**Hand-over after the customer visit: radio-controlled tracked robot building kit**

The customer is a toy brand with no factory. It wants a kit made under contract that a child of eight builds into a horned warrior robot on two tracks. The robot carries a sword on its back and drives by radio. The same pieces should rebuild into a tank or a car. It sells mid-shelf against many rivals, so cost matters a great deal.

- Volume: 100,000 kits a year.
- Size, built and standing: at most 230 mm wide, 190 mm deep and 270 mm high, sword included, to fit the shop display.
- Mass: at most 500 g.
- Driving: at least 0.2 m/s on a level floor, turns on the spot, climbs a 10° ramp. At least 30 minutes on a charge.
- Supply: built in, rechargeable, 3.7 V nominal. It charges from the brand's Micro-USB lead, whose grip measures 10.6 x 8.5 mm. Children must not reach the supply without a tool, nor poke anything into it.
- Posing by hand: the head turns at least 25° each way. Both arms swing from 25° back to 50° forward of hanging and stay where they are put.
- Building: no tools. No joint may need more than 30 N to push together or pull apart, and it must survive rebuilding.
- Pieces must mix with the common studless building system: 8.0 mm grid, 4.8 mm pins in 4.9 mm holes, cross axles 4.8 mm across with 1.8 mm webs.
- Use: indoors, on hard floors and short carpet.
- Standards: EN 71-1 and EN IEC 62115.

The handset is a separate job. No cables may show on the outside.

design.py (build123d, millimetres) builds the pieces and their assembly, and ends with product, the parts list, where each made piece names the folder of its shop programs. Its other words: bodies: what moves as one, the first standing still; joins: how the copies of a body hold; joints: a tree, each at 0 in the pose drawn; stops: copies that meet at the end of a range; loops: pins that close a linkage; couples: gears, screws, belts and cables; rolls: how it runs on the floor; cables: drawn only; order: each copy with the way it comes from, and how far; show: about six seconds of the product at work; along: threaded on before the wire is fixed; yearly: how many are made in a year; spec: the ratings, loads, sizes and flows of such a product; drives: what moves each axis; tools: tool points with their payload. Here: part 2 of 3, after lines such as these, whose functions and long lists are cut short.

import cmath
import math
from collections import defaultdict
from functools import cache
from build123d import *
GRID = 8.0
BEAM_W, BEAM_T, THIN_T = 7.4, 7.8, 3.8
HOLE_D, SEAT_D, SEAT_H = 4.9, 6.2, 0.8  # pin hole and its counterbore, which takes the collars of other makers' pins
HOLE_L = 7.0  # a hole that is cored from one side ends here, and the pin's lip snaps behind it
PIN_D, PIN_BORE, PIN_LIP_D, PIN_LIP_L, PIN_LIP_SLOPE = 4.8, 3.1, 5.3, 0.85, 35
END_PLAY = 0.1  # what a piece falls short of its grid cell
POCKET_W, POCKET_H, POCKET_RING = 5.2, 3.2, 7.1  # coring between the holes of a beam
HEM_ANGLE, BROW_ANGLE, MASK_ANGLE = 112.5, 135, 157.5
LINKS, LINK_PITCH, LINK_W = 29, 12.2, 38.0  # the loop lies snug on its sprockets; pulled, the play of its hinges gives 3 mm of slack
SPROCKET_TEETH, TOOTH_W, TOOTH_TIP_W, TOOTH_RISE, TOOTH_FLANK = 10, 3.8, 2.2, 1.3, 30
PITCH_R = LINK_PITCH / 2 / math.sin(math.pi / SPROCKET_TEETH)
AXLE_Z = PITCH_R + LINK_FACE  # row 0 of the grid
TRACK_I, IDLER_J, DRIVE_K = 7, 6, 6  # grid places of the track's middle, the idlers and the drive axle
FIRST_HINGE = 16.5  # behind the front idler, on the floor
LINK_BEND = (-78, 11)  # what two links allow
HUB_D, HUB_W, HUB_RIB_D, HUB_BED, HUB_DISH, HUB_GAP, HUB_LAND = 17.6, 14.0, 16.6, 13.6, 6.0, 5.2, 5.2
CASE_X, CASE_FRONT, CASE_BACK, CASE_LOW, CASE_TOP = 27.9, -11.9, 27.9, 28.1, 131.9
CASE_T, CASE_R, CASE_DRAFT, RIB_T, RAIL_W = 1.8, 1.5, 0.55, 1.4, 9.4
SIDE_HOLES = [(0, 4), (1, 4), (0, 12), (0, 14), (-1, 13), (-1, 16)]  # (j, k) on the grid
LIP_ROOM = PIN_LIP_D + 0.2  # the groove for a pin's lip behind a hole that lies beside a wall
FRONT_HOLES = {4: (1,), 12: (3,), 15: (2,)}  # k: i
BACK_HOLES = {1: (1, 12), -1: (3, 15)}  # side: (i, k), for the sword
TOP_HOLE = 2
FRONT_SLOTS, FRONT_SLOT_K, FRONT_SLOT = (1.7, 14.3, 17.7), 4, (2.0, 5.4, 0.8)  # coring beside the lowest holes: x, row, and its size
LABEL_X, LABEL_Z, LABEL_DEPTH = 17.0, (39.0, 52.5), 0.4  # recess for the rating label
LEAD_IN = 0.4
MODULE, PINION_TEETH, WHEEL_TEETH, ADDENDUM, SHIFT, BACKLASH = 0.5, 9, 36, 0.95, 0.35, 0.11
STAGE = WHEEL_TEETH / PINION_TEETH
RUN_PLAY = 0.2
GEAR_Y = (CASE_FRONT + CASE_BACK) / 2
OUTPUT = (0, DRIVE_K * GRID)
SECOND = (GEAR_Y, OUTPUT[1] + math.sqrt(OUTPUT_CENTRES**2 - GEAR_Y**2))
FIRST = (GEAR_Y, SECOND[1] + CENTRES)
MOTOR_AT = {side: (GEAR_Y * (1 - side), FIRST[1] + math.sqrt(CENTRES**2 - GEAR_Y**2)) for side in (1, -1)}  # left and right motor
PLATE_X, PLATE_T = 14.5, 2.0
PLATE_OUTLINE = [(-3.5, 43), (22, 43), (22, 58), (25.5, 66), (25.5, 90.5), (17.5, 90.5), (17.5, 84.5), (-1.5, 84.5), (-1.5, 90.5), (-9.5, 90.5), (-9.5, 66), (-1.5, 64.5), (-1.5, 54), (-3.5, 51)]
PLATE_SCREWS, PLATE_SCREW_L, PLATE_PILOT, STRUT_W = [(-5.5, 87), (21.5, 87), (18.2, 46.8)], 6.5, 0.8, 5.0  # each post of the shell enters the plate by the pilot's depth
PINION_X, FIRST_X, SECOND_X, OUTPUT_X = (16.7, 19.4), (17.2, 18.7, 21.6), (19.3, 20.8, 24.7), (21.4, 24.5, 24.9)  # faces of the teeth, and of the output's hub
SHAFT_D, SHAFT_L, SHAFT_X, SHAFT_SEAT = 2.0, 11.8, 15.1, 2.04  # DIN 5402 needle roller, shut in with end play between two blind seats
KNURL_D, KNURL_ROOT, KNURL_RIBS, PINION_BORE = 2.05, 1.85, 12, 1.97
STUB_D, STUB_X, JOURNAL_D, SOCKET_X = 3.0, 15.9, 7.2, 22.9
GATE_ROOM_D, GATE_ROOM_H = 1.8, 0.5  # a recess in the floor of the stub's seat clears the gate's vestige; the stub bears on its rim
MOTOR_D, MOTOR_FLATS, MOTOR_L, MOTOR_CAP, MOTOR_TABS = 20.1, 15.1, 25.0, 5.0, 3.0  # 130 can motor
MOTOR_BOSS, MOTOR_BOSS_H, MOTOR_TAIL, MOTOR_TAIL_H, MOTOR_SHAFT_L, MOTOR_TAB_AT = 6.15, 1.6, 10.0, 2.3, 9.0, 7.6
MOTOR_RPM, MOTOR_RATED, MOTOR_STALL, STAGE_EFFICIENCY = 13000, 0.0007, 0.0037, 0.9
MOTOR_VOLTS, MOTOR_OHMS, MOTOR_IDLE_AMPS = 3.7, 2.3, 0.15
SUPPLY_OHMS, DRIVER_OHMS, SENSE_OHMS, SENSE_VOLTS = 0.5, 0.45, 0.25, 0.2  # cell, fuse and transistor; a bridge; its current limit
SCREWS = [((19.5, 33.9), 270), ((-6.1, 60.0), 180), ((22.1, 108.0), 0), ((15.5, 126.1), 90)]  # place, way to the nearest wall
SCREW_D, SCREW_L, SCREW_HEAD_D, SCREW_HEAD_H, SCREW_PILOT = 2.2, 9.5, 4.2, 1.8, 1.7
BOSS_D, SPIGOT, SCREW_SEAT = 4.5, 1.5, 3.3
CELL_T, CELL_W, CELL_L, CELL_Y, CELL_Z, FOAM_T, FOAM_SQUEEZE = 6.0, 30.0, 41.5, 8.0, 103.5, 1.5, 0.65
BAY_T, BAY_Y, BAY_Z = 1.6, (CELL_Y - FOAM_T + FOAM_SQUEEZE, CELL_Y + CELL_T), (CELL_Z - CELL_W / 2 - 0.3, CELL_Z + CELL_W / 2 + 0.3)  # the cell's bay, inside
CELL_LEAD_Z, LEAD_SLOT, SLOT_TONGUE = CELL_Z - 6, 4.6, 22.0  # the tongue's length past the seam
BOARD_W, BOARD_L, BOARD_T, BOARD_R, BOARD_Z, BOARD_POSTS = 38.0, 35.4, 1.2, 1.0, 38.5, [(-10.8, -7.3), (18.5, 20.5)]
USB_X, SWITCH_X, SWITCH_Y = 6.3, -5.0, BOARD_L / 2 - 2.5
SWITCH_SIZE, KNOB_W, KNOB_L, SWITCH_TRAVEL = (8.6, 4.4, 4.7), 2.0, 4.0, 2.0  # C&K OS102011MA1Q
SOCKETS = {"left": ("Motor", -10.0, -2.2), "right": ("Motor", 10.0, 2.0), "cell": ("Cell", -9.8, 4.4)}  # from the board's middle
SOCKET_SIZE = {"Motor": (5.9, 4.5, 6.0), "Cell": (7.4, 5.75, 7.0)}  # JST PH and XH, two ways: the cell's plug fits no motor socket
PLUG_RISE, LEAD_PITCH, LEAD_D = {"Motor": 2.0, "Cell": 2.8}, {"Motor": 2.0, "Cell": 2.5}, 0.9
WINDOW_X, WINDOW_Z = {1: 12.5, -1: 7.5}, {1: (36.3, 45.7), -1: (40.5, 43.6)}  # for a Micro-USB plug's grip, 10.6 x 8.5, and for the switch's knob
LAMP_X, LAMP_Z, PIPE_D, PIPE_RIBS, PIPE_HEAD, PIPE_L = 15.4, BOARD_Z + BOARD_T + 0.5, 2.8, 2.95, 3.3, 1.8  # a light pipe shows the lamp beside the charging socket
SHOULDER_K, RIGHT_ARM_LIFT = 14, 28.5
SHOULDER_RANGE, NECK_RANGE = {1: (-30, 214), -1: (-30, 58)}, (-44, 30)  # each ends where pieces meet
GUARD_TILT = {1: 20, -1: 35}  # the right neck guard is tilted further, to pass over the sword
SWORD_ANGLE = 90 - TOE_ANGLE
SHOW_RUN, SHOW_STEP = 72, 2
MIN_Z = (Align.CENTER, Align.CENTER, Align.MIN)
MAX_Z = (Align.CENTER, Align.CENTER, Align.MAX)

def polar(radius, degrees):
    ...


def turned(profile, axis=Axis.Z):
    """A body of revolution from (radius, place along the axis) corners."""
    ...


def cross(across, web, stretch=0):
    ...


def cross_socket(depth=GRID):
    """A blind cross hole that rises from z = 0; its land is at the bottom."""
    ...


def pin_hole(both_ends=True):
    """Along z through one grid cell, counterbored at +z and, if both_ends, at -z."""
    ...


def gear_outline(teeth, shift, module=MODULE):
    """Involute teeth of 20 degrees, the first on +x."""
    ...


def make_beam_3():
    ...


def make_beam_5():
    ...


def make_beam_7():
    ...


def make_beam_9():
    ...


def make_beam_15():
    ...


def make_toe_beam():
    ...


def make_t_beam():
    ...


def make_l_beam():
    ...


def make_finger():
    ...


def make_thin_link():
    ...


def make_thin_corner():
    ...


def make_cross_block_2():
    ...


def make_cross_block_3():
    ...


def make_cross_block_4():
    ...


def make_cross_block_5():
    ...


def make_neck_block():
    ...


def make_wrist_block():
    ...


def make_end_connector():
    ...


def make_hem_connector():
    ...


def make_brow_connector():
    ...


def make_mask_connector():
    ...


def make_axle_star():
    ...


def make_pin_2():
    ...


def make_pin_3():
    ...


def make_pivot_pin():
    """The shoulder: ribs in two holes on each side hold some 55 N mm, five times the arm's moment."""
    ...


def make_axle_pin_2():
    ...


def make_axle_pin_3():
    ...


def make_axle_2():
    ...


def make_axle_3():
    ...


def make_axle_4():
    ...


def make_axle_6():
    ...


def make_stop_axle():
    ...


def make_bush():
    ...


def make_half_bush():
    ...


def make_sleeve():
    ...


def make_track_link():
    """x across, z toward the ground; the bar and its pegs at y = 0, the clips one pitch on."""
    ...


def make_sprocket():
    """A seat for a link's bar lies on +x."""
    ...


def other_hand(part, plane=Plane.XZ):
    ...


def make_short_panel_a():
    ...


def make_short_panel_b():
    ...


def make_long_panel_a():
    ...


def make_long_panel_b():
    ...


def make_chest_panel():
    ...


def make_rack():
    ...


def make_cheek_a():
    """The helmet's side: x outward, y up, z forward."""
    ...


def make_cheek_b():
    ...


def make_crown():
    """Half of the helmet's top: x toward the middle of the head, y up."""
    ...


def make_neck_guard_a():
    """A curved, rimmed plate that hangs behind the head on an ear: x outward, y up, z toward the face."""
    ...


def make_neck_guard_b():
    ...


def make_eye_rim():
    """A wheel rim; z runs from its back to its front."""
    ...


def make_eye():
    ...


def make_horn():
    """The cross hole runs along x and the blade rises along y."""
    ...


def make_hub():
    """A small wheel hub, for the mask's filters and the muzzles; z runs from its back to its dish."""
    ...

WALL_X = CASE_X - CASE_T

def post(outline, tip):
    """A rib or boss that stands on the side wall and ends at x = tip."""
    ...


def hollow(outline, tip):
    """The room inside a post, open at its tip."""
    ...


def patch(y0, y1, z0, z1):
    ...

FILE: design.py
def disc(spot, d, toward=None, web=None):
    with BuildSketch() as outline:
        with Locations(spot):
            Circle(d / 2)
            if web:
                Rectangle(4.8, web, rotation=toward, align=(Align.MIN, Align.CENTER))
    return outline.sketch


def funnel(outline, x, way):
    """The lead-in to a seat of that outline, whose mouth is at x and opens toward way."""
    return extrude(Plane.YZ.offset(x - way * LEAD_IN) * outline, LEAD_IN, dir=(way, 0, 0), taper=-45, mode=Mode.PRIVATE)


def drafted(x):
    """How far a wall has leant in, so far from the seam."""
    return x * math.tan(math.radians(CASE_DRAFT))


def case_holes(side):
    """Pin holes in the front, back and top of the left-handed shell: mouth, and the way out."""
    i, k = BACK_HOLES[side]
    front = [(Vector(i * GRID, CASE_FRONT, k * GRID), Vector(0, -1, 0)) for k, columns in FRONT_HOLES.items() for i in columns]
    return [*front, (Vector(i * GRID, CASE_BACK, k * GRID), Vector(0, 1, 0)), (Vector(TOP_HOLE * GRID, 0, CASE_TOP), Vector(0, 0, 1))]


def case_outline(inset):
    with BuildSketch() as outline:
        with Locations(((CASE_FRONT + CASE_BACK) / 2, (CASE_LOW + CASE_TOP) / 2)):
            RectangleRounded(CASE_BACK - CASE_FRONT - 2 * inset, CASE_TOP - CASE_LOW - 2 * inset, max(CASE_R - inset, 0.6))
    return outline.sketch


def case_shell(side):
    """One half of the case, drawn on +x with its seam at x = 0."""
    rails = {(mouth.Y, mouth.Z): (mouth, out) for mouth, out in case_holes(side)[::-1]}
    spigot, well = BOSS_D / 2 - 0.3, BOSS_D / 2 - 0.2
    with BuildPart() as shell:
        extrude(Plane.YZ * case_outline(0), CASE_X, taper=CASE_DRAFT)
        chamfer(shell.faces().sort_by(Axis.X)[-1].edges(), 0.2)  # small, to leave a rim beside the counterbores at the edges
        extrude(Plane.YZ * case_outline(CASE_T), WALL_X, taper=CASE_DRAFT, mode=Mode.SUBTRACT)
        for mouth, out in rails.values():  # a second wall behind each pin hole
            across = Vector(0, abs(out.Z), abs(out.Y))
            for shape, width, near, far, mode in ((post, RAIL_W, 1, HOLE_L, Mode.ADD), (hollow, RAIL_W - 2 * RIB_T, CASE_T + 0.4, HOLE_L - RIB_T, Mode.SUBTRACT)):
                a, b = mouth - out * near - across * width / 2, mouth - out * far + across * width / 2
                add(shape(patch(a.Y, b.Y, max(a.Z, CASE_LOW + near), b.Z), mouth.X - GRID / 2), mode=mode)
            if mouth.X + PIN_LIP_D / 2 > WALL_X:
                with Locations(Vector(WALL_X, mouth.Y, mouth.Z) - out * (HOLE_L + 0.5)):
                    Box(1.5, 1.2, SEAT_D, mode=Mode.SUBTRACT)
        for j, k in SIDE_HOLES:
            add(post(disc((j * GRID, k * GRID), POCKET_RING + END_PLAY), CASE_X - HOLE_L))
        add(post(disc(OUTPUT, JOURNAL_D + 2.8), OUTPUT_X[2] + RUN_PLAY))
        for spot, faces in ((FIRST, FIRST_X), (SECOND, SECOND_X)):
            add(post(disc(spot, 2.4 * SHAFT_D), faces[2] + RUN_PLAY))
            add(funnel(disc(spot, SHAFT_SEAT), faces[2] + RUN_PLAY, -1), mode=Mode.SUBTRACT)
        for spot in PLATE_SCREWS:
            add(post(disc(spot, BOSS_D + 2 * drafted(WALL_X - PLATE_X - PLATE_T)), PLATE_X + PLATE_T - PLATE_PILOT))
            with Locations(Plane.YZ.offset(PLATE_X) * Pos(spot)):
                Cone(SCREW_PILOT / 2 + 0.05, SCREW_PILOT / 2 - 0.05, SCREW_L, align=MIN_Z, mode=Mode.SUBTRACT)
        for ends in BOARD_POSTS:
            add(post(patch(*ends, BOARD_Z - 2.8, BOARD_Z + BOARD_T + 1.8), BOARD_W / 2 - 2))
        slot = patch(GEAR_Y - BOARD_L / 2 - END_PLAY, GEAR_Y + BOARD_L / 2 + END_PLAY, BOARD_Z - END_PLAY / 2, BOARD_Z + BOARD_T + END_PLAY / 2)
        extrude(Plane.YZ * slot, BOARD_W / 2 + END_PLAY, mode=Mode.SUBTRACT)
        for ends in BOARD_POSTS:
            add(funnel(slot & patch(*ends, BOARD_Z - 1, BOARD_Z + 2 * BOARD_T), BOARD_W / 2 - 2, -1), mode=Mode.SUBTRACT)
        # The cell's bay is walled from the side wall to the seam, so that nothing straight pushed through a pin hole reaches the pouch; 4 mm of the slot for its leads are still open to a bent wire
        (front, back), (low, high), lean = BAY_Y, BAY_Z, drafted(WALL_X)
        add(post(patch(front - BAY_T, back + BAY_T, low - BAY_T, high + BAY_T), 0))
        add([hollow(patch(*BAY_Y, *BAY_Z), 0), funnel(patch(front - lean, back + lean, low - lean, high + lean), 0, -1)], mode=Mode.SUBTRACT)
        for edge, way in zip(BAY_Z, (1, -1)):  # stops for the cell's end
            add(post(patch(front - 0.5, back + 0.5, edge + way * 2, edge + way * (2 + RIB_T)), CELL_L / 2 + 0.3))
        if side > 0:  # the bay's wall is the floor of the sword's hole; the sides of its rail brace it
            i, k = BACK_HOLES[side]
            for way in (1, -1):
                add(post(patch(back + BAY_T / 2, CASE_BACK - HOLE_L + RIB_T / 2, k * GRID + way * RAIL_W / 2, k * GRID + way * (RAIL_W / 2 - RIB_T)), (i - 0.5) * GRID))
            rise = LEAD_SLOT / 2 + 2 * lean - 0.2  # a tongue fills most of the slot in the other shell, with 0.2 a side
            add(post(patch(back + END_PLAY, back + BAY_T + 0.5, CELL_LEAD_Z - rise, CELL_LEAD_Z + rise), -SLOT_TONGUE))
        else:
            add(hollow(patch(back - 0.5, back + BAY_T + 0.5, CELL_LEAD_Z - LEAD_SLOT / 2, CELL_LEAD_Z + LEAD_SLOT / 2), 0), mode=Mode.SUBTRACT)
        for spot, toward in SCREWS:
            if side > 0:
                add(post(disc(spot, BOSS_D + 0.4, toward, RIB_T), 0))
                with Locations(Plane.YZ.offset(-SPIGOT) * Pos(spot)):
                    add(turned([(0, 0), (spigot - LEAD_IN, 0), (spigot, LEAD_IN), (spigot, SPIGOT + 0.1), (0, SPIGOT + 0.1)]))
                    Cone(SCREW_PILOT / 2 + 0.05, SCREW_PILOT / 2 - 0.05, SCREW_L, align=MIN_Z, mode=Mode.SUBTRACT)
            else:
                add(post(disc(spot, BEAM_W + 0.2, toward, BEAM_W + 0.2), 0))
                add(Plane.YZ * Pos(spot) * turned([(0, 0), (well + LEAD_IN, 0), (well, LEAD_IN), (well, SPIGOT), (SCREW_D / 2 + 0.1, SPIGOT), (SCREW_D / 2 + 0.1, SCREW_SEAT),
                                                   (SCREW_HEAD_D / 2 + 0.15, SCREW_SEAT), (SCREW_HEAD_D / 2 + 0.4, CASE_X), (0, CASE_X)]), mode=Mode.SUBTRACT)
        with Locations(*(Plane.YZ.offset(CASE_X + END_PLAY - GRID / 2) * Pos(j * GRID, k * GRID) for j, k in SIDE_HOLES)):
            add(pin_hole(False), mode=Mode.SUBTRACT)
        with Locations(*(Plane.YZ * Pos(j * GRID, k * GRID) for j, k in SIDE_HOLES if j < 0 or k < DRIVE_K)):  # room for a pin's lip beside a wall
            Cone(LIP_ROOM / 2 + drafted(CASE_X - HOLE_L), LIP_ROOM / 2, CASE_X - HOLE_L, align=MIN_Z, mode=Mode.SUBTRACT)
        with Locations(*(Plane(mouth - out * BEAM_T / 2, z_dir=out).location for mouth, out in case_holes(side))):
            add(pin_hole(False).split(Plane.XY.offset(BEAM_T / 2 - HOLE_L - 0.05)), mode=Mode.SUBTRACT)
        with Locations(Plane.YZ.offset(WALL_X) * Pos(OUTPUT)):
            Cylinder((JOURNAL_D + RUN_PLAY) / 2, GRID, mode=Mode.SUBTRACT)
        with Locations(*(Plane.YZ.offset(SHAFT_X + SHAFT_L + RUN_PLAY) * Pos(spot) for spot in (FIRST, SECOND))):
            Cylinder(SHAFT_SEAT / 2, GRID, align=MAX_Z, mode=Mode.SUBTRACT)
        extrude(Plane.YZ * patch(CASE_BACK - CASE_T - 0.6, CASE_BACK + 1, *WINDOW_Z[side]), WINDOW_X[side], taper=1, mode=Mode.SUBTRACT)
        if side > 0:
            with Locations((LAMP_X, CASE_BACK, LAMP_Z)):
                Cylinder(PIPE_D / 2, 2 * (CASE_T + 0.5), rotation=(90, 0, 0), mode=Mode.SUBTRACT)
        with BuildSketch(Plane.XZ.offset(-CASE_FRONT)):
            add(patch(-1, LABEL_X, *LABEL_Z))
        extrude(amount=-LABEL_DEPTH, mode=Mode.SUBTRACT)
        with BuildSketch(Plane.XZ.offset(-CASE_FRONT)):
            with Locations(*((x, FRONT_SLOT_K * GRID) for x in FRONT_SLOTS)):
                RectangleRounded(*FRONT_SLOT[:2], 0.4)
        extrude(amount=-FRONT_SLOT[2], mode=Mode.SUBTRACT)
    return shell.part


def make_left_shell():
    return case_shell(1)


def make_right_shell():
    return other_hand(case_shell(-1), Plane.YZ)


def gear_plate(side):
    """Screwed to its shell, it closes one gear train and carries the front of one motor and the tail of the other; drawn on +x."""
    inner, outer = Plane.YZ.offset(PLATE_X), Plane.YZ.offset(PLATE_X + PLATE_T)
    (y, z), tail, cradle = MOTOR_AT[side], MOTOR_L + END_PLAY - PLATE_X, MOTOR_FLATS / 2 + END_PLAY
    seats = [(FIRST, 2.4 * SHAFT_D, SHAFT_SEAT, SHAFT_X, FIRST_X[0] - RUN_PLAY), (SECOND, 2.4 * SHAFT_D, SHAFT_SEAT, SHAFT_X, SECOND_X[0] - RUN_PLAY),
             (OUTPUT, STUB_D + 2.6, STUB_D + RUN_PLAY, STUB_X - RUN_PLAY, SECOND_X[0] - 0.5)]  # place, boss, bore, floor, top
    with BuildPart() as plate:
        with BuildSketch(inner) as outline:
            Polygon(*PLATE_OUTLINE, align=None)
            fillet(outline.vertices(), 1)
        extrude(amount=PLATE_T)
        for way in (1, -1):  # cheeks on the motor's flats
            with BuildSketch(Plane.XY.offset(z)):
                Polygon(*((PLATE_X - x, y + way * (cradle + out)) for x, out in ((0, 0), (2.4, 0), (2.4 + LEAD_IN, LEAD_IN), (2.4 + LEAD_IN, 1.2), (0, 1.2))), align=None)
            extrude(amount=5, both=True)
        ring = disc(MOTOR_AT[-side], MOTOR_TAIL + END_PLAY)
        extrude(inner * disc(MOTOR_AT[-side], MOTOR_TAIL + 2.3), tail - PLATE_X, taper=CASE_DRAFT)
        extrude(Plane.YZ.offset(tail) * ring, PLATE_X - tail, taper=CASE_DRAFT, mode=Mode.SUBTRACT)
        add(funnel(ring, tail, -1), mode=Mode.SUBTRACT)
        with BuildSketch(inner):  # the struts of the two plates meet, and take the push that fits a drive axle
            with Locations(OUTPUT):
                Rectangle(STRUT_W, RIB_T)
                Rectangle(RIB_T, STRUT_W)
        extrude(amount=END_PLAY / 2 - PLATE_X, taper=CASE_DRAFT)
        for spot, boss, bore, floor, top in seats:
            extrude(outer * disc(spot, boss), top - PLATE_X - PLATE_T)
            extrude(Plane.YZ.offset(floor) * disc(spot, bore), GRID, mode=Mode.SUBTRACT)
            add(funnel(disc(spot, bore), top, 1), mode=Mode.SUBTRACT)
        extrude(Plane.YZ.offset(STUB_X - RUN_PLAY) * disc(OUTPUT, GATE_ROOM_D), -GATE_ROOM_H, mode=Mode.SUBTRACT)
        # the second shaft's boss is cut away where the first wheel passes
        extrude(outer * patch(GEAR_Y - GRID / 2, GEAR_Y + GRID / 2, SECOND[1] + SHAFT_D / 4, SECOND[1] + GRID / 2), GRID, mode=Mode.SUBTRACT)
        extrude(inner * disc(MOTOR_AT[side], MOTOR_BOSS + END_PLAY), GRID, mode=Mode.SUBTRACT)
        add(funnel(disc(MOTOR_AT[side], MOTOR_BOSS + END_PLAY), PLATE_X, -1), mode=Mode.SUBTRACT)
        for spot in PLATE_SCREWS:
            extrude(inner * disc(spot, SCREW_D + 0.2), PLATE_T, mode=Mode.SUBTRACT)
            extrude(outer * disc(spot, BOSS_D + END_PLAY), -PLATE_PILOT, mode=Mode.SUBTRACT)
            add(funnel(disc(spot, BOSS_D + END_PLAY), PLATE_X + PLATE_T, 1), mode=Mode.SUBTRACT)
    return plate.part


def make_left_gear_plate():
    return gear_plate(1)


def make_right_gear_plate():
    return other_hand(gear_plate(-1), Plane.YZ)


def double_gear(faces):
    """Wheel and pinion in one; z is the distance from the case's seam."""
    with BuildPart() as gear:
        extrude(Plane.XY.offset(faces[0]) * gear_outline(WHEEL_TEETH, -SHIFT), faces[1] - faces[0])
        extrude(Plane.XY.offset(faces[1]) * gear_outline(PINION_TEETH, SHIFT), faces[2] - faces[1])
        Cylinder((SHAFT_D + RUN_PLAY) / 2, CASE_X, align=MIN_Z, mode=Mode.SUBTRACT)
    return gear.part


def make_motor_pinion():
    tip = MODULE * (PINION_TEETH / 2 + ADDENDUM + SHIFT)
    with BuildPart() as gear:
        extrude(Plane.XY.offset(PINION_X[0]) * gear_outline(PINION_TEETH, SHIFT), PINION_X[1] - PINION_X[0])
        with Locations((0, 0, PINION_X[1])):  # the teeth are bevelled, to find their way into the wheel
            add(turned([(tip - LEAD_IN, 0), (tip + LEAD_IN, -2 * LEAD_IN), (tip + LEAD_IN, 0)]), mode=Mode.SUBTRACT)
        Cylinder(PINION_BORE / 2, CASE_X, align=MIN_Z, mode=Mode.SUBTRACT)
    return gear.part


def make_first_gear():
    return double_gear(FIRST_X)


def make_second_gear():
    return double_gear(SECOND_X)


def make_output_gear():
    """Its socket alone keeps the drive axle in, so it is of acetal, which doesn't swell in damp air."""
    stub, journal = STUB_D / 2, JOURNAL_D / 2
    with BuildPart() as gear:
        extrude(Plane.XY.offset(OUTPUT_X[0]) * gear_outline(WHEEL_TEETH, -SHIFT), OUTPUT_X[1] - OUTPUT_X[0])
        add(turned([(0, STUB_X), (stub - 0.3, STUB_X), (stub, STUB_X + 0.3), (stub, OUTPUT_X[0] + 1), (journal + 1, OUTPUT_X[0] + 1), (journal + 1, OUTPUT_X[2]),
                    (journal, OUTPUT_X[2]), (journal, CASE_X - LEAD_IN), (journal - LEAD_IN, CASE_X), (0, CASE_X)]))
        with BuildSketch(Plane.XY.offset(OUTPUT_X[1])):  # coring between hub and rim
            Circle(MODULE * WHEEL_TEETH / 2 - 2.2)
            Circle(journal + 1.1, mode=Mode.SUBTRACT)
        extrude(amount=-1.6, taper=1, mode=Mode.SUBTRACT)
        with Locations((0, 0, SOCKET_X)):
            add(cross_socket(), mode=Mode.SUBTRACT)
    return gear.part


def make_board():
    with BuildPart() as board:
        with BuildSketch():
            RectangleRounded(BOARD_W, BOARD_L, BOARD_R)
        extrude(amount=BOARD_T)
    return board.part


# ---------------------------------------------------------------- bought parts


def can(width):
    with BuildSketch() as outline:
        Circle(width / 2)
        Rectangle(width + 1, MOTOR_FLATS + width - MOTOR_D, mode=Mode.INTERSECT)
    return outline.sketch


def make_motor():
    with BuildPart() as motor:
        extrude(can(MOTOR_D), MOTOR_CAP - MOTOR_L)
        fillet(motor.faces().sort_by(Axis.Z)[-1].edges(), 0.9)
        extrude(Pos(0, 0, MOTOR_CAP - MOTOR_L) * can(MOTOR_D - 1), -MOTOR_CAP)
        Cylinder(MOTOR_BOSS / 2, MOTOR_BOSS_H, align=MIN_Z)
        Cylinder(SHAFT_D / 2 + 0.02, 2 * MOTOR_BOSS_H + 2, mode=Mode.SUBTRACT)
        with Locations((0, 0, -MOTOR_L)):
            Cylinder(MOTOR_TAIL / 2, MOTOR_TAIL_H, align=MAX_Z)
            with GridLocations(2 * MOTOR_TAB_AT, 0, 2, 1):
                Box(0.4, 2, MOTOR_TABS, align=MAX_Z)
    return motor.part


def make_motor_shaft():
    with BuildPart() as shaft:
        Cylinder(SHAFT_D / 2, MOTOR_BOSS_H + 0.9, align=MAX_Z)
        Cylinder(SHAFT_D / 2, PINION_X[0] - PLATE_X, align=MIN_Z)
        with BuildSketch(Plane.XY.offset(PINION_X[0] - PLATE_X)):  # straight knurl, which carries the pinion's torque
            Polygon(*(polar((KNURL_D, KNURL_ROOT)[k % 2] / 2, 180 * k / KNURL_RIBS) for k in range(2 * KNURL_RIBS)), align=None)
        extrude(amount=MOTOR_SHAFT_L - PINION_X[0] + PLATE_X)
    return shaft.part


def make_gear_shaft():
    with BuildPart() as shaft:
        Cylinder(SHAFT_D / 2, SHAFT_L, align=MIN_Z)
        chamfer(shaft.edges().filter_by(GeomType.CIRCLE), 0.2)
    return shaft.part


def tapping_screw(length):
    r, head = SCREW_D / 2, SCREW_HEAD_D / 2
    with BuildPart() as screw:
        add(turned([(0, -length), (0.2, -length), (r, 0.8 * SCREW_D - length), (r, 0), (head, 0), (head, 1), (1.4, SCREW_HEAD_H), (0, SCREW_HEAD_H)]))
        extrude(Pos(0, 0, SCREW_HEAD_H) * cross(2.2, 0.5), -1, mode=Mode.SUBTRACT)
    return screw.part


def make_screw():
    return tapping_screw(SCREW_L)


def make_plate_screw():
    return tapping_screw(PLATE_SCREW_L)


def make_light_pipe():
    r, head = (PIPE_D - END_PLAY) / 2, PIPE_HEAD / 2
    with BuildPart() as pipe:
        add(turned([(0, -PIPE_L), (r - 0.3, -PIPE_L), (r, 0.3 - PIPE_L), (r, 0), (head, 0), (head, 0.8), (0, 0.8)]))
        fillet(pipe.edges().sort_by(Axis.Z)[-1], 0.5)
        with BuildSketch():  # crush ribs
            with PolarLocations(0, 2, angular_range=180):
                Rectangle(PIPE_RIBS, 0.3)
        extrude(amount=0.5 - PIPE_L)
    return pipe.part


def make_cell():
    with BuildPart() as cell:
        Box(CELL_L, CELL_W, CELL_T, align=MIN_Z)
        fillet(cell.edges().filter_by(Axis.X), 0.3 * CELL_T)
    return cell.part


def make_foam_pad():
    with BuildPart() as pad:
        Box(CELL_L - 2, CELL_W - 4, FOAM_T, align=MIN_Z)
    return pad.part


def socket(kind):
    w, d, h = SOCKET_SIZE[kind]
    with BuildPart() as housing:
        Box(w, d, h, align=MIN_Z)
        with Locations((0, 0, 1.5)):
            Box(w - 1, d - 1, h, align=MIN_Z, mode=Mode.SUBTRACT)
            Box(1.2, d / 2, h, align=(Align.CENTER, Align.MIN, Align.MIN), mode=Mode.SUBTRACT)
    return housing.part


def plug(kind):
    w, d, h = SOCKET_SIZE[kind]
    with BuildPart() as housing:
        with Locations((0, 0, 1.5)):
            Box(w - 0.96, d - 0.96, h - 1.5, align=MIN_Z)
            Box(1.0, d / 2, h - 1.5, align=(Align.CENTER, Align.MIN, Align.MIN))
        with Locations((0, 0, h)):
            Box(w, d, PLUG_RISE[kind], align=MIN_Z)
    return housing.part


def make_motor_socket():
    return socket("Motor")


def make_motor_plug():
    return plug("Motor")


def make_cell_socket():
    return socket("Cell")


def make_cell_plug():
    return plug("Cell")


def make_switch():
    _, d, h = SWITCH_SIZE
    with BuildPart() as switch:
        Box(*SWITCH_SIZE, align=MIN_Z)
        with Locations((0, d / 2, h / 2)):
            Box(KNOB_W + SWITCH_TRAVEL, d, KNOB_W + END_PLAY, mode=Mode.SUBTRACT)
    return switch.part


def make_switch_knob():
    """In the on position."""
    _, d, h = SWITCH_SIZE
    with BuildPart() as knob:
        with Locations((SWITCH_TRAVEL / 2, END_PLAY, h / 2)):
            Box(KNOB_W, d / 2 + KNOB_L - END_PLAY, KNOB_W, align=(Align.CENTER, Align.MIN, Align.CENTER))
    return knob.part


# ---------------------------------------------------------------- how the kit is built

X, Y, Z = Vector(1, 0, 0), Vector(0, 1, 0), Vector(0, 0, 1)
ROW_0 = Pos(0, 0, AXLE_Z)
SIDES = {1: "left", -1: "right"}
PLACES, BODIES = defaultdict(list), defaultdict(list)
JOINS, ORDER, JOINTS, STOPS, COUPLES, LOOPS, DRIVES, CABLES, IDLERS, HANDS = ([] for _ in range(10))


def on_grid(x, y, z):
    return Vector(x, y, z) / GRID


def swung(spot, axis, degrees):
    return Pos(Vector(spot) * GRID) * Location((0, 0, 0), axis, degrees) * Pos(Vector(spot) * -GRID)


class Stage:
    """A page of the building instructions. Places are in grid cells; side -1 mirrors them; a named group is built aside."""

    def __init__(self, body="frame", side=1, frame=Location(), group=None):
        self.body, self.side, self.frame, self.group = body, side, ROW_0 * frame, group
        self.steps = [] if group else ORDER

    def mirrored(self, side):
        """The same page, for that side."""
        page = Stage(self.body, side, ROW_0.inverse() * self.frame, self.group)
        page.steps = self.steps
        return page

    def point(self, spot):
        i, j, k = spot
        return (self.frame * Pos(Vector(i * self.side, j, k) * GRID)).position

    def way(self, direction):
        return (self.point(direction) - self.point((0, 0, 0))).normalized()

    def put(self, name, spot, x, z=None, *, y=None, way=None, travel=20, body=None, **joins):
        """One copy with its x axis and its y or z axis; it comes from way. joins: the copies that it is snapped, pressed, glued or soldered to."""
        PLACES[name].append(Plane(self.point(spot), x_dir=self.way(x), z_dir=self.way(z) if y is None else self.way(x).cross(self.way(y))).location)
        copy = f"{name}-{len(PLACES[name])}"
        BODIES[body or self.body].append(copy)
        JOINS.extend([copy, other, kind] for kind, others in joins.items() for other in others)
        self.steps.append({"put": [copy], **({"from": list(self.way(way)), "travel": travel} if way else {})})
        return copy

    def pin(self, spot, way, into, name="Pin", z=None, **more):
        """A pin with its collar at spot, pushed in short end first."""
        return self.put(name, spot, way, z or (Y if abs(way.X) > 0.5 else X), way=way, travel=10, snap=[into], **more)

    def hand(self, name, left="A"):
        """The name of a handed piece on this side."""
        return f"{name} {'AB'[(left == 'A') != (self.side > 0)]}"

    def hinge(self, body, spot, axis, on="frame", **more):
        JOINTS.append({"name": body, "type": "hinge", "on": on, "moves": body, "at": list(self.point(spot)), "axis": list(axis), **more})

    def fit(self, way, travel=20):
        """Puts the group onto the robot."""
        ORDER.extend([{"group": self.group, "steps": self.steps}, {"put": [f"@{self.group}"], "from": list(self.way(way)), "travel": travel}])


# ---- The chain of links, in the plane y + iz about row 0

WHEELS = {"front idler": complex(-IDLER_J * GRID, 0), "drive": complex(*OUTPUT), "rear idler": complex(IDLER_J * GRID, 0)}


def chain(radius, run):
    """The hinges one after the other, up the front slope, when they pass the sprockets at that radius."""
    wheels, legs, start = list(WHEELS.values()), [], -math.pi / 2
    for a, b in zip(wheels, wheels[1:] + wheels[:1]):
        end = cmath.phase(b - a) + math.pi / 2
        legs.append((a, start, (start - end) % math.tau * radius, b - a))
        start = end

    def point(s):
        s %= sum(arc + abs(span) for *_, arc, span in legs)
        for centre, begin, arc, span in legs:
            if s <= arc + abs(span) + 1e-9:
                return centre + cmath.rect(radius, begin - min(s, arc) / radius) + span / abs(span) * max(s - arc, 0)
            s -= arc + abs(span)

    s = -FIRST_HINGE - run
    hinges = [point(s)]
    for _ in range(LINKS):
        s += LINK_PITCH
        for _ in range(6):
            s += LINK_PITCH - abs(point(s) - hinges[-1])
        hinges.append(point(s))
    return hinges


@cache
def hinges_after(run):
    """The closed chain when the robot has driven so far."""
    radius = PITCH_R
    for _ in range(8):
        hinges = chain(radius, run)
        radius += (hinges[0] - hinges[-1]).real / math.tau
    return hinges


def bends_after(run):
    links = [b - a for a, b in zip(hinges_after(run), hinges_after(run)[1:])]
    return [math.degrees(cmath.phase(b / a)) for a, b in zip(links, links[1:])]


def seat_phase(wheel):
    """Where a sprocket holds a link's bar."""
    return cmath.phase(min(hinges_after(0), key=lambda hinge: (round(abs(hinge - wheel), 2), hinge.imag)) - wheel)


def spoke(phase):
    return Vector(0, math.cos(phase), math.sin(phase))


def meshing(phase, wheel, pinion):
    """The phase of a pinion whose wheel stands at that phase."""
    toward = cmath.phase(complex(*pinion) - complex(*wheel))
    return toward + math.pi - math.pi / PINION_TEETH - (phase - toward) * STAGE


def lead(finish, *points):
    """A wire through (place, direction) points of the module."""
    CABLES.append({"d": LEAD_D, "finish": finish, "through": [["frame", list(Vector(spot) + Z * AXLE_Z), list(Vector(way).normalized())] for spot, way in points]})


# ---- Power module


OUTPUT_PHASE = seat_phase(WHEELS["drive"])
SECOND_PHASE = meshing(OUTPUT_PHASE, OUTPUT, SECOND)
FIRST_PHASE = meshing(SECOND_PHASE, SECOND, FIRST)
GEARS = [("Output gear", "drive", OUTPUT, OUTPUT_PHASE), ("Second gear", "second gear", SECOND, SECOND_PHASE), ("First gear", "first gear", FIRST, FIRST_PHASE)]


def gearbox(b):
    """One shell, lying on its side, with its shafts and gears and the plate that is screwed over them; returns the shell and the gears."""
    name, gears = SIDES[b.side], {}
    shell = b.put(f"{name.title()} shell", (0, 0, 0), X * b.side, Z)
    for spot in (FIRST, SECOND):
        b.put("Gear shaft", on_grid(SHAFT_X + RUN_PLAY / 2, *spot), Y, X, way=-X)
    for piece, body, spot, phase in GEARS:
        gears[body] = b.put(piece, on_grid(0, *spot), spoke(phase), X, way=-X, body=f"{name} {body}")
        b.hinge(f"{name} {body}", on_grid(0, *spot), X)
    b.put(f"{name.title()} gear plate", (0, 0, 0), X * b.side, Z, way=-X, travel=30)
    for spot in PLATE_SCREWS:
        b.put("Plate screw", on_grid(PLATE_X, *spot), Y, -X, way=-X, travel=25)
    return shell, gears


def motor(side):
    b, rotor = Stage(side=side, group=f"{SIDES[side]} motor"), f"{SIDES[side]} rotor"
    front, gain = on_grid(PLATE_X, *MOTOR_AT[side]), (STAGE * STAGE_EFFICIENCY) ** len(GEARS)
    unit = [b.put("Motor", front, Z, X), b.put("Motor shaft", front, Z, X, body=rotor)]
    b.steps[:] = [{"put": unit}]
    pinion = b.put("Motor pinion", on_grid(0, *MOTOR_AT[side]), spoke(meshing(FIRST_PHASE, FIRST, MOTOR_AT[side])), X, way=X, body=rotor, press=unit[1:])
    b.hinge(rotor, front, X)
    b.fit(-X * side, 40)
    amps_per_torque = (MOTOR_VOLTS / MOTOR_OHMS - MOTOR_IDLE_AMPS) / MOTOR_STALL
    peak = gain * (SENSE_VOLTS / SENSE_OHMS - MOTOR_IDLE_AMPS) / amps_per_torque  # at the driver's current limit
    drop = (MOTOR_IDLE_AMPS + MOTOR_RATED * amps_per_torque) * (MOTOR_OHMS + DRIVER_OHMS + SENSE_OHMS + len(SIDES) * SUPPLY_OHMS)
    speed = 6 * MOTOR_RPM * (MOTOR_VOLTS - drop) / (MOTOR_VOLTS - MOTOR_IDLE_AMPS * MOTOR_OHMS) / STAGE ** len(GEARS)
    DRIVES.append({"joint": f"{SIDES[side]} drive", "by": unit, "rated": round(MOTOR_RATED * gain, 3), "peak": round(peak, 3), "speed": round(speed)})
    return pinion

def circuit_board():
    """Soldered aside and slid into the left shell; returns its sockets."""
    stage, top = Stage(group="board"), BOARD_Z + BOARD_T
    board = stage.put("Board", on_grid(0, GEAR_Y, BOARD_Z), X, Z)
    sockets = {name: stage.put(f"{kind} socket", on_grid(x, GEAR_Y + y, top), X, Z, way=Z, solder=[board]) for name, (kind, x, y) in SOCKETS.items()}
    spot = on_grid(SWITCH_X, GEAR_Y + SWITCH_Y, top)
    unit = [stage.put("Switch", spot, X, Z, solder=[board]), stage.put("Switch knob", spot, X, Z, body="switch")]
    stage.steps[-2:] = [{"put": unit, "from": list(Z), "travel": 20}]
    JOINTS.append({"name": "switch", "type": "slide", "on": "frame", "moves": "switch", "at": list(stage.point(spot)), "axis": list(-X), "range": [0, SWITCH_TRAVEL], "holds_by": unit})
    STOPS.extend({"joint": "switch", "at": end, "between": unit[::-1]} for end in (0, SWITCH_TRAVEL))
    stage.fit(-X, 50)
    return sockets


def wiring(sockets):
    """The plugs, and their leads to the motors' tags and to the cell."""
    top, pins = BOARD_Z + BOARD_T, {}
    for name, (kind, x, y) in SOCKETS.items():
        Stage().put(f"{kind} plug", on_grid(x, GEAR_Y + y, top), X, Z, way=Z, travel=7, press=[sockets[name]])  # it holds by the socket's detent
        pins[name] = [(x + way * LEAD_PITCH[kind] / 2, GEAR_Y + y, top + SOCKET_SIZE[kind][2] + PLUG_RISE[kind]) for way in (-1, 1)]
    for side, name in SIDES.items():
        (y, z), x = MOTOR_AT[side], side * (PLATE_X - MOTOR_L - MOTOR_TABS / 2 - 0.5)
        near, far = pins[name][::side]
        lead("red rubber", (near, Z), ((x, y, z - MOTOR_TAB_AT - 0.2), Z))
        lead("black rubber", (far, Z), ((x * 0.85, y - side * 0.5, z - 15), Z), ((x, y - side * 7.4, z), Z), ((x, y - side, z + MOTOR_TAB_AT), Y * side))
    for way, pin, finish in zip((-1, 1), pins["cell"], ("red rubber", "black rubber")):
        z, gap, end = CELL_LEAD_Z - way * LEAD_PITCH["Cell"] / 2, CASE_BACK - CASE_T - 1.3, -CELL_L / 2
        lead(finish, (pin, Z), ((pin[0], gap, MOTOR_AT[-1][1] - 8), Z), ((pin[0], gap, MOTOR_AT[-1][1] + 12), Z), ((end + 3, gap - 5, z), -X), ((end - 3.6, CELL_Y + CELL_T + 1, z), -Y), ((end, CELL_Y + CELL_T / 2, z), X))


def power_module():
    """Screwed shut by the maker; returns its two shells and its output gears."""
    b, half, shells, gears = Stage(), Stage(side=-1, group="right gearbox"), {}, {}
    shells[1], gears[1] = gearbox(b)
    b.put("Light pipe", on_grid(LAMP_X, CASE_BACK - drafted(LAMP_X - PIPE_D / 2), LAMP_Z), X, Y, way=Y, travel=5, press=[shells[1]])
    sockets = circuit_board()
    pinions = {side: motor(side) for side in SIDES}
    pack = Stage(group="cell")
    cell = pack.put("Cell", on_grid(0, CELL_Y + CELL_T, CELL_Z), X, -Y)
    pack.put("Foam pad", on_grid(0, CELL_Y, CELL_Z), X, -Y, way=-Y, glue=[cell])
    pack.fit(-X, 50)
    wiring(sockets)
    shells[-1], gears[-1] = gearbox(half)
    half.fit(X, 35)
    for spot, _ in SCREWS:
        b.put("Screw", on_grid(-SCREW_SEAT, *spot), Y, -X, way=-X, travel=40)
    for side, name in SIDES.items():
        train = [(f"{name} {body}", gears[side][body]) for _, body, _, _ in GEARS] + [(f"{name} rotor", pinions[side])]
        COUPLES.extend({"follows": fast, "drive": slow, "ratio": -STAGE, "between": [pinion, wheel]} for (slow, wheel), (fast, pinion) in zip(train, train[1:]))
    return shells, {side: gears[side]["drive"] for side in SIDES}


# ---- Tracks


def track_frame(side, shell):
    b = Stage(side=side)
    pins = [b.pin((3.5, 1, 4), X, shell), b.pin((3.5, 0, 4), X, shell, "Long pin")]
    bracket = b.put("T beam", (4, 0, 4), Z, X, way=X, snap=pins[:1], press=pins[1:])
    upright = b.put("Beam 7", (5, 0, 1), Z, X, way=X, snap=[pins[1], b.pin((4.5, 0, 5), X, bracket)])
    foot = b.put("T beam", (4, 0, 0), Z, X, way=-X, snap=[b.pin((4.5, 0, k), -X, upright) for k in (1, 2)])
    rail = b.put("Beam 15", (5, -7, 0), Y, X, way=X, snap=[b.pin((4.5, j, 0), X, foot) for j in (-1, 1)])
    for end in (-1, 1):
        pins = [b.pin((4.5, end * j, 0), -X, rail) for j in (4, 7)]
        b.put("Toe beam", (4, end * 8, 0), Y * end, y=-Z, way=-X, snap=pins, press=[b.pin((4.5, end * 2, 0), -X, rail, "Grey axle pin")])


def chain_names(side):
    """Track 1 with links 1 to 29 is the left one. A track's first link runs along the floor, and each of the others hangs on the one before."""
    number = list(SIDES).index(side)
    return f"track {number + 1}", [f"link {number * LINKS + k + 1}" for k in range(LINKS)]


def track(side, output):
    b, drive, idlers = Stage(side=side), f"{SIDES[side]} drive", []
    for wheel, centre in WHEELS.items():
        driven, seat, (j, k) = wheel == "drive", spoke(seat_phase(centre)), (centre.real / GRID, centre.imag / GRID)
        b.body = drive if driven else f"idler {len(IDLERS) + len(idlers) + 1}"
        if driven:
            shaft = b.put("Axle 6", ((SOCKET_X - END_PLAY) / GRID, j, k), X, seat, way=X, travel=30, press=[output])
        else:
            shaft = b.put("Stop axle", (3.5, j, k), X, seat, way=-X, travel=45)
            b.hinge(b.body, (TRACK_I, j, k), X)
        b.put("Half bush", (TRACK_I - 1.25, j, k), seat, X, way=X, travel=30, press=[shaft])
        sprocket = b.put("Drive sprocket" if driven else "Idler sprocket", (TRACK_I, j, k), seat, X, way=X, travel=30, press=[shaft])
        b.put("Half bush", (TRACK_I + 1.25, j, k), seat, X, way=X, press=[shaft])
        if driven:
            driver = sprocket
        else:
            idlers.append([b.body, sprocket])

    (run, bodies), hinges, links = chain_names(side), hinges_after(0), []
    spots = [(TRACK_I, hinge.real / GRID, hinge.imag / GRID) for hinge in hinges]
    for k in reversed(range(LINKS)):  # the builder snaps the chain together on the table and closes it round the wheels
        ground = spoke(cmath.phase(hinges[k + 1] - hinges[k]) + math.pi / 2)
        links.append(b.put("Track link", spots[k], X * side, ground, way=ground, travel=10, body=bodies[k], snap=links[-1:]))
    JOINS.append([links[0], links[-1], "snap"])
    JOINTS.append({"name": run, "type": "slide", "on": "frame", "moves": bodies[0], "at": list(b.point(spots[0])), "axis": list(Y), "range": [0, SHOW_RUN], "limp": True})
    for k, bend in enumerate(bends_after(0), 1):
        b.hinge(bodies[k], spots[k], X, on=bodies[k - 1], range=[round(end - bend, 2) for end in LINK_BEND], limp=True)
    LOOPS.append({"between": [bodies[-1], bodies[0]], "at": list(b.point(spots[0])), "axis": list(X)})
    for (body, sprocket), link in zip(idlers, (links[-8], links[-16])):
        COUPLES.append({"follows": body, "drive": drive, "ratio": 1, "between": [sprocket, driver], "belt": link})
    IDLERS.extend(idlers)


# ---- Torso


def breast(shells):
    """Robe, belt, rack and chest panel, built aside and pushed on from the front."""
    robe_pins, rack_axles = {}, []
    for side, shell in shells.items():
        b = Stage(side=side)
        robe_pins[side] = b.pin((3, -1.5, 12), -Y, shell)
        rack_axles.append(b.pin((2, -1.5, 15), -Y, shell, "Long axle pin"))
        b.put("Bush", (2, -2, 15), X, Y, way=-Y, press=rack_axles[-1:])
    b = Stage(group="breast")
    right = b.put("Long panel B", (-1, -3, 13.5), -Z, -Y, snap=[robe_pins[-1]])
    pins = [b.pin((-0.5, -3, k), X, right, "Long pin") for k in (9, 11)]
    b.put("Red beam 9", (0, -3, 5), Z, X, way=X, press=pins)
    left = b.put("Long panel A", (1, -3, 13.5), -Z, -Y, way=X, snap=[*pins, robe_pins[1]])
    belt = b.put("Red beam 7", (-3, -3, 14), X, Z, way=Z, snap=[b.pin((1, -3, 13.5), Z, left), b.pin((-1, -3, 13.5), Z, right)])
    pins = [b.pin((i, -3, 14.5), Z, belt, "Long pin") for i in (-3, 3)]
    b.put("Rack", (0, -3, 15), X, Z, way=Z, press=pins + rack_axles)
    b.put("Chest panel", (0, -3, 16), X, Z, way=Z, snap=pins)
    axles = [b.put("Axle 4", (-2, -3, 5), X, Z, way=X, travel=25), b.put("Red axle 2", (-1, -3, 6), X, Z, way=X)]
    middle = polar(1, HEM_ANGLE / 2)
    for side in SIDES:
        b.put("Thin link", (0.75 * side, -3, 5), Z, X, way=X * side, press=axles)
        b.put("Hem connector", (2.5 * side, -3, 5), -X * side * middle[0] + Z * middle[1], -Y, way=X * side, press=axles[:1])
    b.fit(-Y)


def collar(shells):
    """The frame round the module's top; returns the beam that carries the neck, and the shoulder pins."""
    pins = {side: Stage(side=side).pin((TOP_HOLE, 0, 16.5), Z, shell, "Long pin") for side, shell in shells.items()}
    top, shoulders = Stage().put("Beam 5", (-2, 0, 17), X, Z, way=Z, press=pins.values()), {}
    for side, shell in shells.items():
        b = Stage(side=side)
        stay = b.put("End connector", (TOP_HOLE, 0, 18), X, Z, way=Z, snap=[pins[side]])
        upright = b.put("Beam 7", (4, 0, 12), Z, X, way=X, snap=[b.pin((3.5, 0, 12), X, shell)])
        shoulders[side] = b.put("Pivot pin", (4.5, 0, SHOULDER_K), X, Y, way=X, snap=[shell], press=[upright])
        b.put("Red axle 2", (2.5, 0, 18), X, Z, way=X, press=[stay])
    return top, shoulders


# ---- Arms


def arm(side, shoulder_pin):
    """The elbow is a pinned corner; the whole arm swings at the shoulder."""
    name, shoulder, lift = f"{SIDES[side]} shoulder", (5, 0, SHOULDER_K), RIGHT_ARM_LIFT * (side < 0)
    b = Stage(name, side, swung(shoulder, -X, lift), f"{SIDES[side]} arm")
    root = b.put("Beam 5", (5, 0, 13), Z, X)
    inner = b.put("Cross block 4", (6, 0, 16), -Z, X, way=X, snap=[shoulder_pin, *(b.pin((5.5, 0, k), X, root) for k in (13, 15))])
    spine = b.put("Grey axle 4", (6, -3.5, 16), Y, Z, way=-Y, press=[inner])
    outer = b.put("Cross block 4", (6, -1, 16), -Z, X, way=-Y, travel=30, press=[spine])
    hanger = b.put("Cross block 2", (6, -2, 16), -Z, X, way=-Y, press=[spine])
    clasp = b.put("Red cross block 2", (6, -3, 16), X, Z, way=-Y, press=[spine])
    forearm = b.put("L beam", (7, -1, 12), -Y, y=Z, way=X, snap=[b.pin((6.5, -1, k), X, outer) for k in (13, 14)])
    sleeve = b.put(b.hand("Short panel"), (7, -2, 17.5), -Z, -Y, way=X, snap=[b.pin((6.5, -2, 15), X, hanger)])
    plate = b.put(b.hand("Short panel", "B"), (5.5, -1, 18), X, Z, way=Z, snap=[b.pin((7, -3, 16.5), Z, clasp)])
    b.put("Beam 3", (9, 0, 15), Z, Y, way=Y, snap=[b.pin((9, -0.5, 16), Y, sleeve)])
    stud = b.pin((8, -0.5, 18), Y, plate, "Long axle pin")
    b.put("Red beam 3", (7, 0, 18), X, Y, way=Y, snap=[b.pin((9, -0.5, 18), Y, plate)])
    b.put("Cross block 2", (8, 1, 18), -X, Z, way=Y, press=[stud])

    wrist = b.put("Wrist block", (8, -5, 12), Y, X, way=X, snap=[b.pin((7.5, j, 12), X, forearm) for j in (-2, -4)])
    post_axle = b.put("Grey axle 4", (8, -5, 10), Z, X, way=-Z, travel=25, press=[wrist])
    corners = [b.put("Thin corner", (8, -7, 11.25), Y, y=-X, way=-Z, press=[post_axle])]
    knuckle = b.put("Axle 4", (7, -7, 10), Z, X, way=-Z, travel=25, press=corners)
    HANDS.append({"on": b.put("Finger", (7, -10, 12), Y, y=-X, way=Z, press=[knuckle]), "at": list(b.point((6.5, -10, 12))), "payload_kg": 0})
    b.put("Thin corner", (8, -7, 12.75), Y, y=-X, way=Z, press=[post_axle, knuckle])
    for k, way in ((10.5, -Z), (13.5, Z)):
        b.put("Finger", (7, -10, k), Y, y=-X, way=way, press=[knuckle])
    b.put("Red cross block 2", (8, -5, 10.5), -Y, X, way=-Z, press=[post_axle])
    mount = b.put("Cross block 3", (8, -5, 13.5), -Y, X, way=Z, press=[post_axle])
    cuff = b.put(b.hand("Long panel"), (10, -8.5, 11.5), Y, X, way=X, snap=[b.pin((8.5, -7, 13.5), X, mount)])
    barrel = b.pin((9, -8.5, 12.5), -Y, cuff, "Long axle pin")
    b.put("Muzzle hub", (9, -8.5 - END_PLAY / GRID, 12.5), X, -Y, way=-Y, press=[barrel])
    b.put("Sleeve", (9, -10.5 - END_PLAY / GRID, 12.5), X, Y, way=-Y, press=[barrel])
    b.fit(X)
    b.hinge(name, shoulder, -X, range=[end - lift for end in SHOULDER_RANGE[side]], holds_by=[shoulder_pin, root])


# ---- Head


def head(top):
    neck = Stage("neck")
    spindle = neck.pin((0, 0, 17.5), Z, top, "Long axle pin")
    neck.put("Neck gear", (0, 0, 18), X, Z, way=Z, press=[spindle])  # a spacer that meshes with nothing
    neck.hinge("neck", (0, 0, 17.5), Z, range=list(NECK_RANGE), holds_by=[spindle, top])

    # the frame behind the face
    b = Stage("neck", group="head")
    halves = {side: b.mirrored(side) for side in SIDES}
    rear = b.put("Beam 7", (-3, 0, 23), X, Y)
    nape = b.put("Beam 5", (0, 1, 19), Z, Y, way=Y, snap=[b.pin((0, 0.5, 23), Y, rear)])
    stays, posts, feet, temples = {}, {}, [], defaultdict(list)
    for side, half in halves.items():
        through = half.put("Black long pin", (3, 0.5, 23), -Y, X, way=Y, press=[rear])
        stays[side] = half.put("L beam", (1, 1, 23), -Z, y=X, way=Y, snap=[through, half.pin((1, 0.5, 23), Y, rear)])
        posts[side] = half.put("Beam 3", (3, -1, 22), Z, Y, way=-Y, snap=[through])
        feet.append(half.pin((1, 0.5, 19), -Y, stays[side]))
    b.put("Neck block", (-1, 0, 19), X, Y, way=-Y, snap=feet, press=[spindle])

    # mask: two hubs and the nose on a three-way axle that points down and forward
    snout = Vector(0, *polar(1, 360 - MASK_ANGLE))
    up, star_at = snout.cross(X), Vector(0, -1, 20) + snout * 2
    socket = b.put("Mask connector", (0, -1, 20), snout + Y, X, way=-Y, press=[b.pin((0, 0.5, 20), -Y, nape, "Axle pin")])
    star = b.put("Axle star", star_at, -snout, up, way=snout, press=[socket])
    for side in SIDES:
        out = snout * polar(1, 60)[0] + X * side * polar(1, 60)[1]
        b.put("Mask hub", star_at + out * HUB_GAP / GRID, up, out, way=out, press=[star])
    b.put("Nose", star_at + up, -snout, X, way=up, press=[b.put("Red axle 2", star_at - up / 2, up, X, way=up, press=[star])])

    # helmet
    for side, half in halves.items():
        pins = {k: half.put("Black long pin", (3, -0.5, k), -Y, X, way=Y, travel=18, press=[posts[side]]) for k in (22, 24)}
        half.put(half.hand("Cheek"), (3, 0, 24), X * side, -Y, way=Y, snap=pins.values())
        for k, pin in pins.items():
            temples[k].append(pin)
    brow, eyes = (b.put("Beam 7", (-3, -2, k), X, Y, way=-Y, snap=temples[k]) for k in (24, 22))
    for side, half in halves.items():
        half.put("Crown", (2, -1, 24), -X, y=Z, way=Y, snap=[half.pin((2, -1.5, 24), Y, brow)])
        hanger = half.put("Cross block 5", (2, 2, 23), -Z, X, way=Y, press=[half.pin((2, 1.5, 23), Y, stays[side], "Axle pin")])
        half.put(half.hand("Neck guard"), (3, 2, 22), X * side, y=spoke(math.radians(90 + GUARD_TILT[side])), way=X, snap=[half.pin((2.5, 2, 22), X, hanger)])

    # face
    star = b.put("Axle star", (0, -3, 24), -Z, -Y, way=-Y, press=[b.pin((0, -2.5, 24), -Y, brow, "Red axle pin")])
    inner, outer = (Vector(polar(1, angle)[0], 0, polar(1, angle)[1]) for angle in (30, BROW_ANGLE - 150))
    for side, half in halves.items():
        knee = Vector(0, -3, 24) + inner * 2
        bone = half.put("Brow connector", knee, outer - inner, -Y, way=inner, press=[star])
        root = half.put("Red axle 2", knee + outer / 2, outer, Y, way=outer, press=[bone])
        half.put("Horn", knee + outer * 2, outer, y=outer.cross(Y), way=outer, press=[root])
        stalk = half.pin((2, -2.5, 22), -Y, eyes, "Red long axle pin")
        half.put("Eye rim", (2, -2.5 - END_PLAY / GRID, 22), X, -Y, way=-Y, press=[stalk])
        half.put("Eye", (2, -3.5 - END_PLAY / GRID, 22), X, -Y, way=-Y, press=[stalk])
    b.fit(Z)


# ---- Sword


def sword(shells):
    """Drawn along x with its hilt toward -x."""
    i, k = BACK_HOLES[-1]
    frame = Pos(-i * GRID, 4 * GRID, k * GRID) * Rot(0, SWORD_ANGLE, 0)
    pegs = [Stage(frame=frame).pin((place, -0.5, 0), Y, shells[side], "Axle pin") for side, place in ((-1, 0), (1, 5))]
    b = Stage(frame=frame, group="sword")
    back = b.put("Red beam 15", (-4, 0, 1), X, Z)
    pins = {place: b.pin((place, 0, 0.5), -Z, back) for place in (-4, -3, -2, -1, 1, 4, 6, 9)}
    neck = b.put("Red cross block 5", (-7, 0, 0), X, Z, way=-Z, snap=[pins[-4], pins[-3]])
    b.put("Red cross block 3", (0, 0, 0), -X, Z, way=-Z, snap=[pins[-2], pins[-1]], press=pegs[:1])
    b.put("Red cross block 5", (5, 0, 0), -X, Z, way=-Z, snap=[pins[1], pins[4]], press=pegs[1:])
    b.put("Red beam 5", (6, 0, 0), X, Z, way=-Z, snap=[pins[6], pins[9]])
    shoulder = b.put("Red cross block 3", (-7, 0, 1), X, Z, way=Z, snap=[b.pin((-6, 0, 0.5), Z, neck)])
    reds = [b.put("Red axle 2", (-7, -1, k), Y, Z, way=-Y, press=[block]) for k, block in enumerate((neck, shoulder))]
    links = [b.put("Thin link", (-8, -0.75, k), X, Y, way=-Y, press=[red]) for k, red in enumerate(reds)]
    greys = [b.put("Grey axle 2", (-8, -1.5, k), Y, Z, way=-Y, press=[link]) for k, link in enumerate(links)]
    b.put("Thin link", (-8, -1.25, 0), Z, Y, way=-Y, press=greys)
    hilt = b.put("Hilt", (-8, 0, 0.5), X, Y, way=Y, press=greys)
    rivets = [b.put("Red axle 2", (place, 0, -0.5), Z, X, way=Z, press=[hilt]) for place in (-9, -10)]
    for way in (1, -1):
        b.put("Thin link", (-10, 0, 0.5 + 0.75 * way), X, Z, way=Z * way, press=rivets)
    grip = b.put("Sleeve", (-12.5, 0, 0.5), Y, X, way=-X, press=[hilt])
    b.put("Pommel", (-13.5 - END_PLAY / GRID, 0, 0.5), Y, -X, way=-X, press=[b.put("Axle 3", (-15.5, 0, 0.5), X, Z, way=-X, press=[grip])])
    b.fit(Y)


def build():
    shells, outputs = power_module()
    for side in SIDES:
        track_frame(side, shells[side])
    for side in SIDES:
        track(side, outputs[side])
    breast(shells)
    top, shoulder_pins = collar(shells)
    for side in SIDES:
        arm(side, shoulder_pins[side])
    sword(shells)
    head(top)


def driving(run):
    """Both tracks when the robot has driven so far."""
    moves = {}
    for side, name in SIDES.items():
        root, links = chain_names(side)
        moves |= {f"{name} drive": run * 360 / (SPROCKET_TEETH * LINK_PITCH), root: run}
        moves |= {link: round(bend - rest, 3) for link, bend, rest in zip(links[1:], bends_after(run), bends_after(0))}
    return moves


build()

if __name__ == "__main__":
    once = cache(lambda make: make())
    assembly = Compound(children=[
        *[place * once(make_left_shell) for place in PLACES["Left shell"]],  # Left shell
        *[place * once(make_right_shell) for place in PLACES["Right shell"]],  # Right shell
        *[place * once(make_left_gear_plate) for place in PLACES["Left gear plate"]],  # Left gear plate
        *[place * once(make_right_gear_plate) for place in PLACES["Right gear plate"]],  # Right gear plate
        *[place * once(make_motor_pinion) for place in PLACES["Motor pinion"]],  # Motor pinion
        *[place * once(make_first_gear) for place in PLACES["First gear"]],  # First gear
        *[place * once(make_second_gear) for place in PLACES["Second gear"]],  # Second gear
        *[place * once(make_output_gear) for place in PLACES["Output gear"]],  # Output gear
        *[place * once(make_track_link) for place in PLACES["Track link"]],  # Track link
        *[place * once(make_sprocket) for place in PLACES["Drive sprocket"]],  # Drive sprocket
        *[place * once(make_sprocket) for place in PLACES["Idler sprocket"]],  # Idler sprocket
        *[place * once(make_beam_3) for place in PLACES["Beam 3"]],  # Beam 3
        *[place * once(make_beam_3) for place in PLACES["Red beam 3"]],  # Red beam 3
        *[place * once(make_beam_5) for place in PLACES["Beam 5"]],  # Beam 5
        *[place * once(make_beam_5) for place in PLACES["Red beam 5"]],  # Red beam 5
        *[place * once(make_beam_7) for place in PLACES["Beam 7"]],  # Beam 7
        *[place * once(make_beam_7) for place in PLACES["Red beam 7"]],  # Red beam 7
        *[place * once(make_beam_9) for place in PLACES["Red beam 9"]],  # Red beam 9
        *[place * once(make_beam_15) for place in PLACES["Beam 15"]],  # Beam 15
        *[place * once(make_beam_15) for place in PLACES["Red beam 15"]],  # Red beam 15
        *[place * once(make_toe_beam) for place in PLACES["Toe beam"]],  # Toe beam
        *[place * once(make_t_beam) for place in PLACES["T beam"]],  # T beam
        *[place * once(make_l_beam) for place in PLACES["L beam"]],  # L beam
        *[place * once(make_finger) for place in PLACES["Finger"]],  # Finger
        *[place * once(make_thin_link) for place in PLACES["Thin link"]],  # Thin link
        *[place * once(make_thin_corner) for place in PLACES["Thin corner"]],  # Thin corner
        *[place * once(make_cross_block_2) for place in PLACES["Cross block 2"]],  # Cross block 2
        *[place * once(make_cross_block_2) for place in PLACES["Red cross block 2"]],  # Red cross block 2
        *[place * once(make_cross_block_2) for place in PLACES["Nose"]],  # Nose
        *[place * once(make_cross_block_3) for place in PLACES["Cross block 3"]],  # Cross block 3
        *[place * once(make_cross_block_3) for place in PLACES["Red cross block 3"]],  # Red cross block 3
        *[place * once(make_cross_block_4) for place in PLACES["Cross block 4"]],  # Cross block 4
        *[place * once(make_cross_block_5) for place in PLACES["Cross block 5"]],  # Cross block 5
        *[place * once(make_wrist_block) for place in PLACES["Wrist block"]],  # Wrist block
        *[place * once(make_cross_block_5) for place in PLACES["Red cross block 5"]],  # Red cross block 5
        *[place * once(make_neck_block) for place in PLACES["Neck block"]],  # Neck block
        *[place * once(make_end_connector) for place in PLACES["End connector"]],  # End connector
        *[place * once(make_hem_connector) for place in PLACES["Hem connector"]],  # Hem connector
        *[place * once(make_brow_connector) for place in PLACES["Brow connector"]],  # Brow connector
        *[place * once(make_mask_connector) for place in PLACES["Mask connector"]],  # Mask connector
        *[place * once(make_axle_star) for place in PLACES["Axle star"]],  # Axle star
        *[place * once(make_pin_2) for place in PLACES["Pin"]],  # Pin
        *[place * once(make_pin_3) for place in PLACES["Long pin"]],  # Long pin
        *[place * once(make_pin_3) for place in PLACES["Black long pin"]],  # Black long pin
        *[place * once(make_pivot_pin) for place in PLACES["Pivot pin"]],  # Pivot pin
        *[place * once(make_axle_pin_2) for place in PLACES["Axle pin"]],  # Axle pin
        *[place * once(make_axle_pin_2) for place in PLACES["Grey axle pin"]],  # Grey axle pin
        *[place * once(make_axle_pin_2) for place in PLACES["Red axle pin"]],  # Red axle pin
        *[place * once(make_axle_pin_3) for place in PLACES["Long axle pin"]],  # Long axle pin
        *[place * once(make_axle_pin_3) for place in PLACES["Red long axle pin"]],  # Red long axle pin
        *[place * once(make_axle_2) for place in PLACES["Red axle 2"]],  # Red axle 2
        *[place * once(make_axle_2) for place in PLACES["Grey axle 2"]],  # Grey axle 2
        *[place * once(make_axle_3) for place in PLACES["Axle 3"]],  # Axle 3
        *[place * once(make_axle_4) for place in PLACES["Axle 4"]],  # Axle 4
        *[place * once(make_axle_4) for place in PLACES["Grey axle 4"]],  # Grey axle 4
        *[place * once(make_axle_6) for place in PLACES["Axle 6"]],  # Axle 6
        *[place * once(make_stop_axle) for place in PLACES["Stop axle"]],  # Stop axle
        *[place * once(make_bush) for place in PLACES["Bush"]],  # Bush
        *[place * once(make_half_bush) for place in PLACES["Half bush"]],  # Half bush
        *[place * once(make_sleeve) for place in PLACES["Sleeve"]],  # Sleeve
        *[place * once(make_short_panel_a) for place in PLACES["Short panel A"]],  # Short panel A
        *[place * once(make_short_panel_b) for place in PLACES["Short panel B"]],  # Short panel B
        *[place * once(make_long_panel_a) for place in PLACES["Long panel A"]],  # Long panel A
        *[place * once(make_long_panel_b) for place in PLACES["Long panel B"]],  # Long panel B
        *[place * once(make_chest_panel) for place in PLACES["Chest panel"]],  # Chest panel
        *[place * once(make_rack) for place in PLACES["Rack"]],  # Rack
        *[place * once(make_cheek_a) for place in PLACES["Cheek A"]],  # Cheek A
        *[place * once(make_cheek_b) for place in PLACES["Cheek B"]],  # Cheek B
        *[place * once(make_crown) for place in PLACES["Crown"]],  # Crown
        *[place * once(make_neck_guard_a) for place in PLACES["Neck guard A"]],  # Neck guard A
        *[place * once(make_neck_guard_b) for place in PLACES["Neck guard B"]],  # Neck guard B
        *[place * once(make_eye_rim) for place in PLACES["Eye rim"]],  # Eye rim
        *[place * once(make_eye) for place in PLACES["Eye"]],  # Eye
        *[place * once(make_horn) for place in PLACES["Horn"]],  # Horn
        *[place * once(make_hub) for place in PLACES["Mask hub"]],  # Mask hub
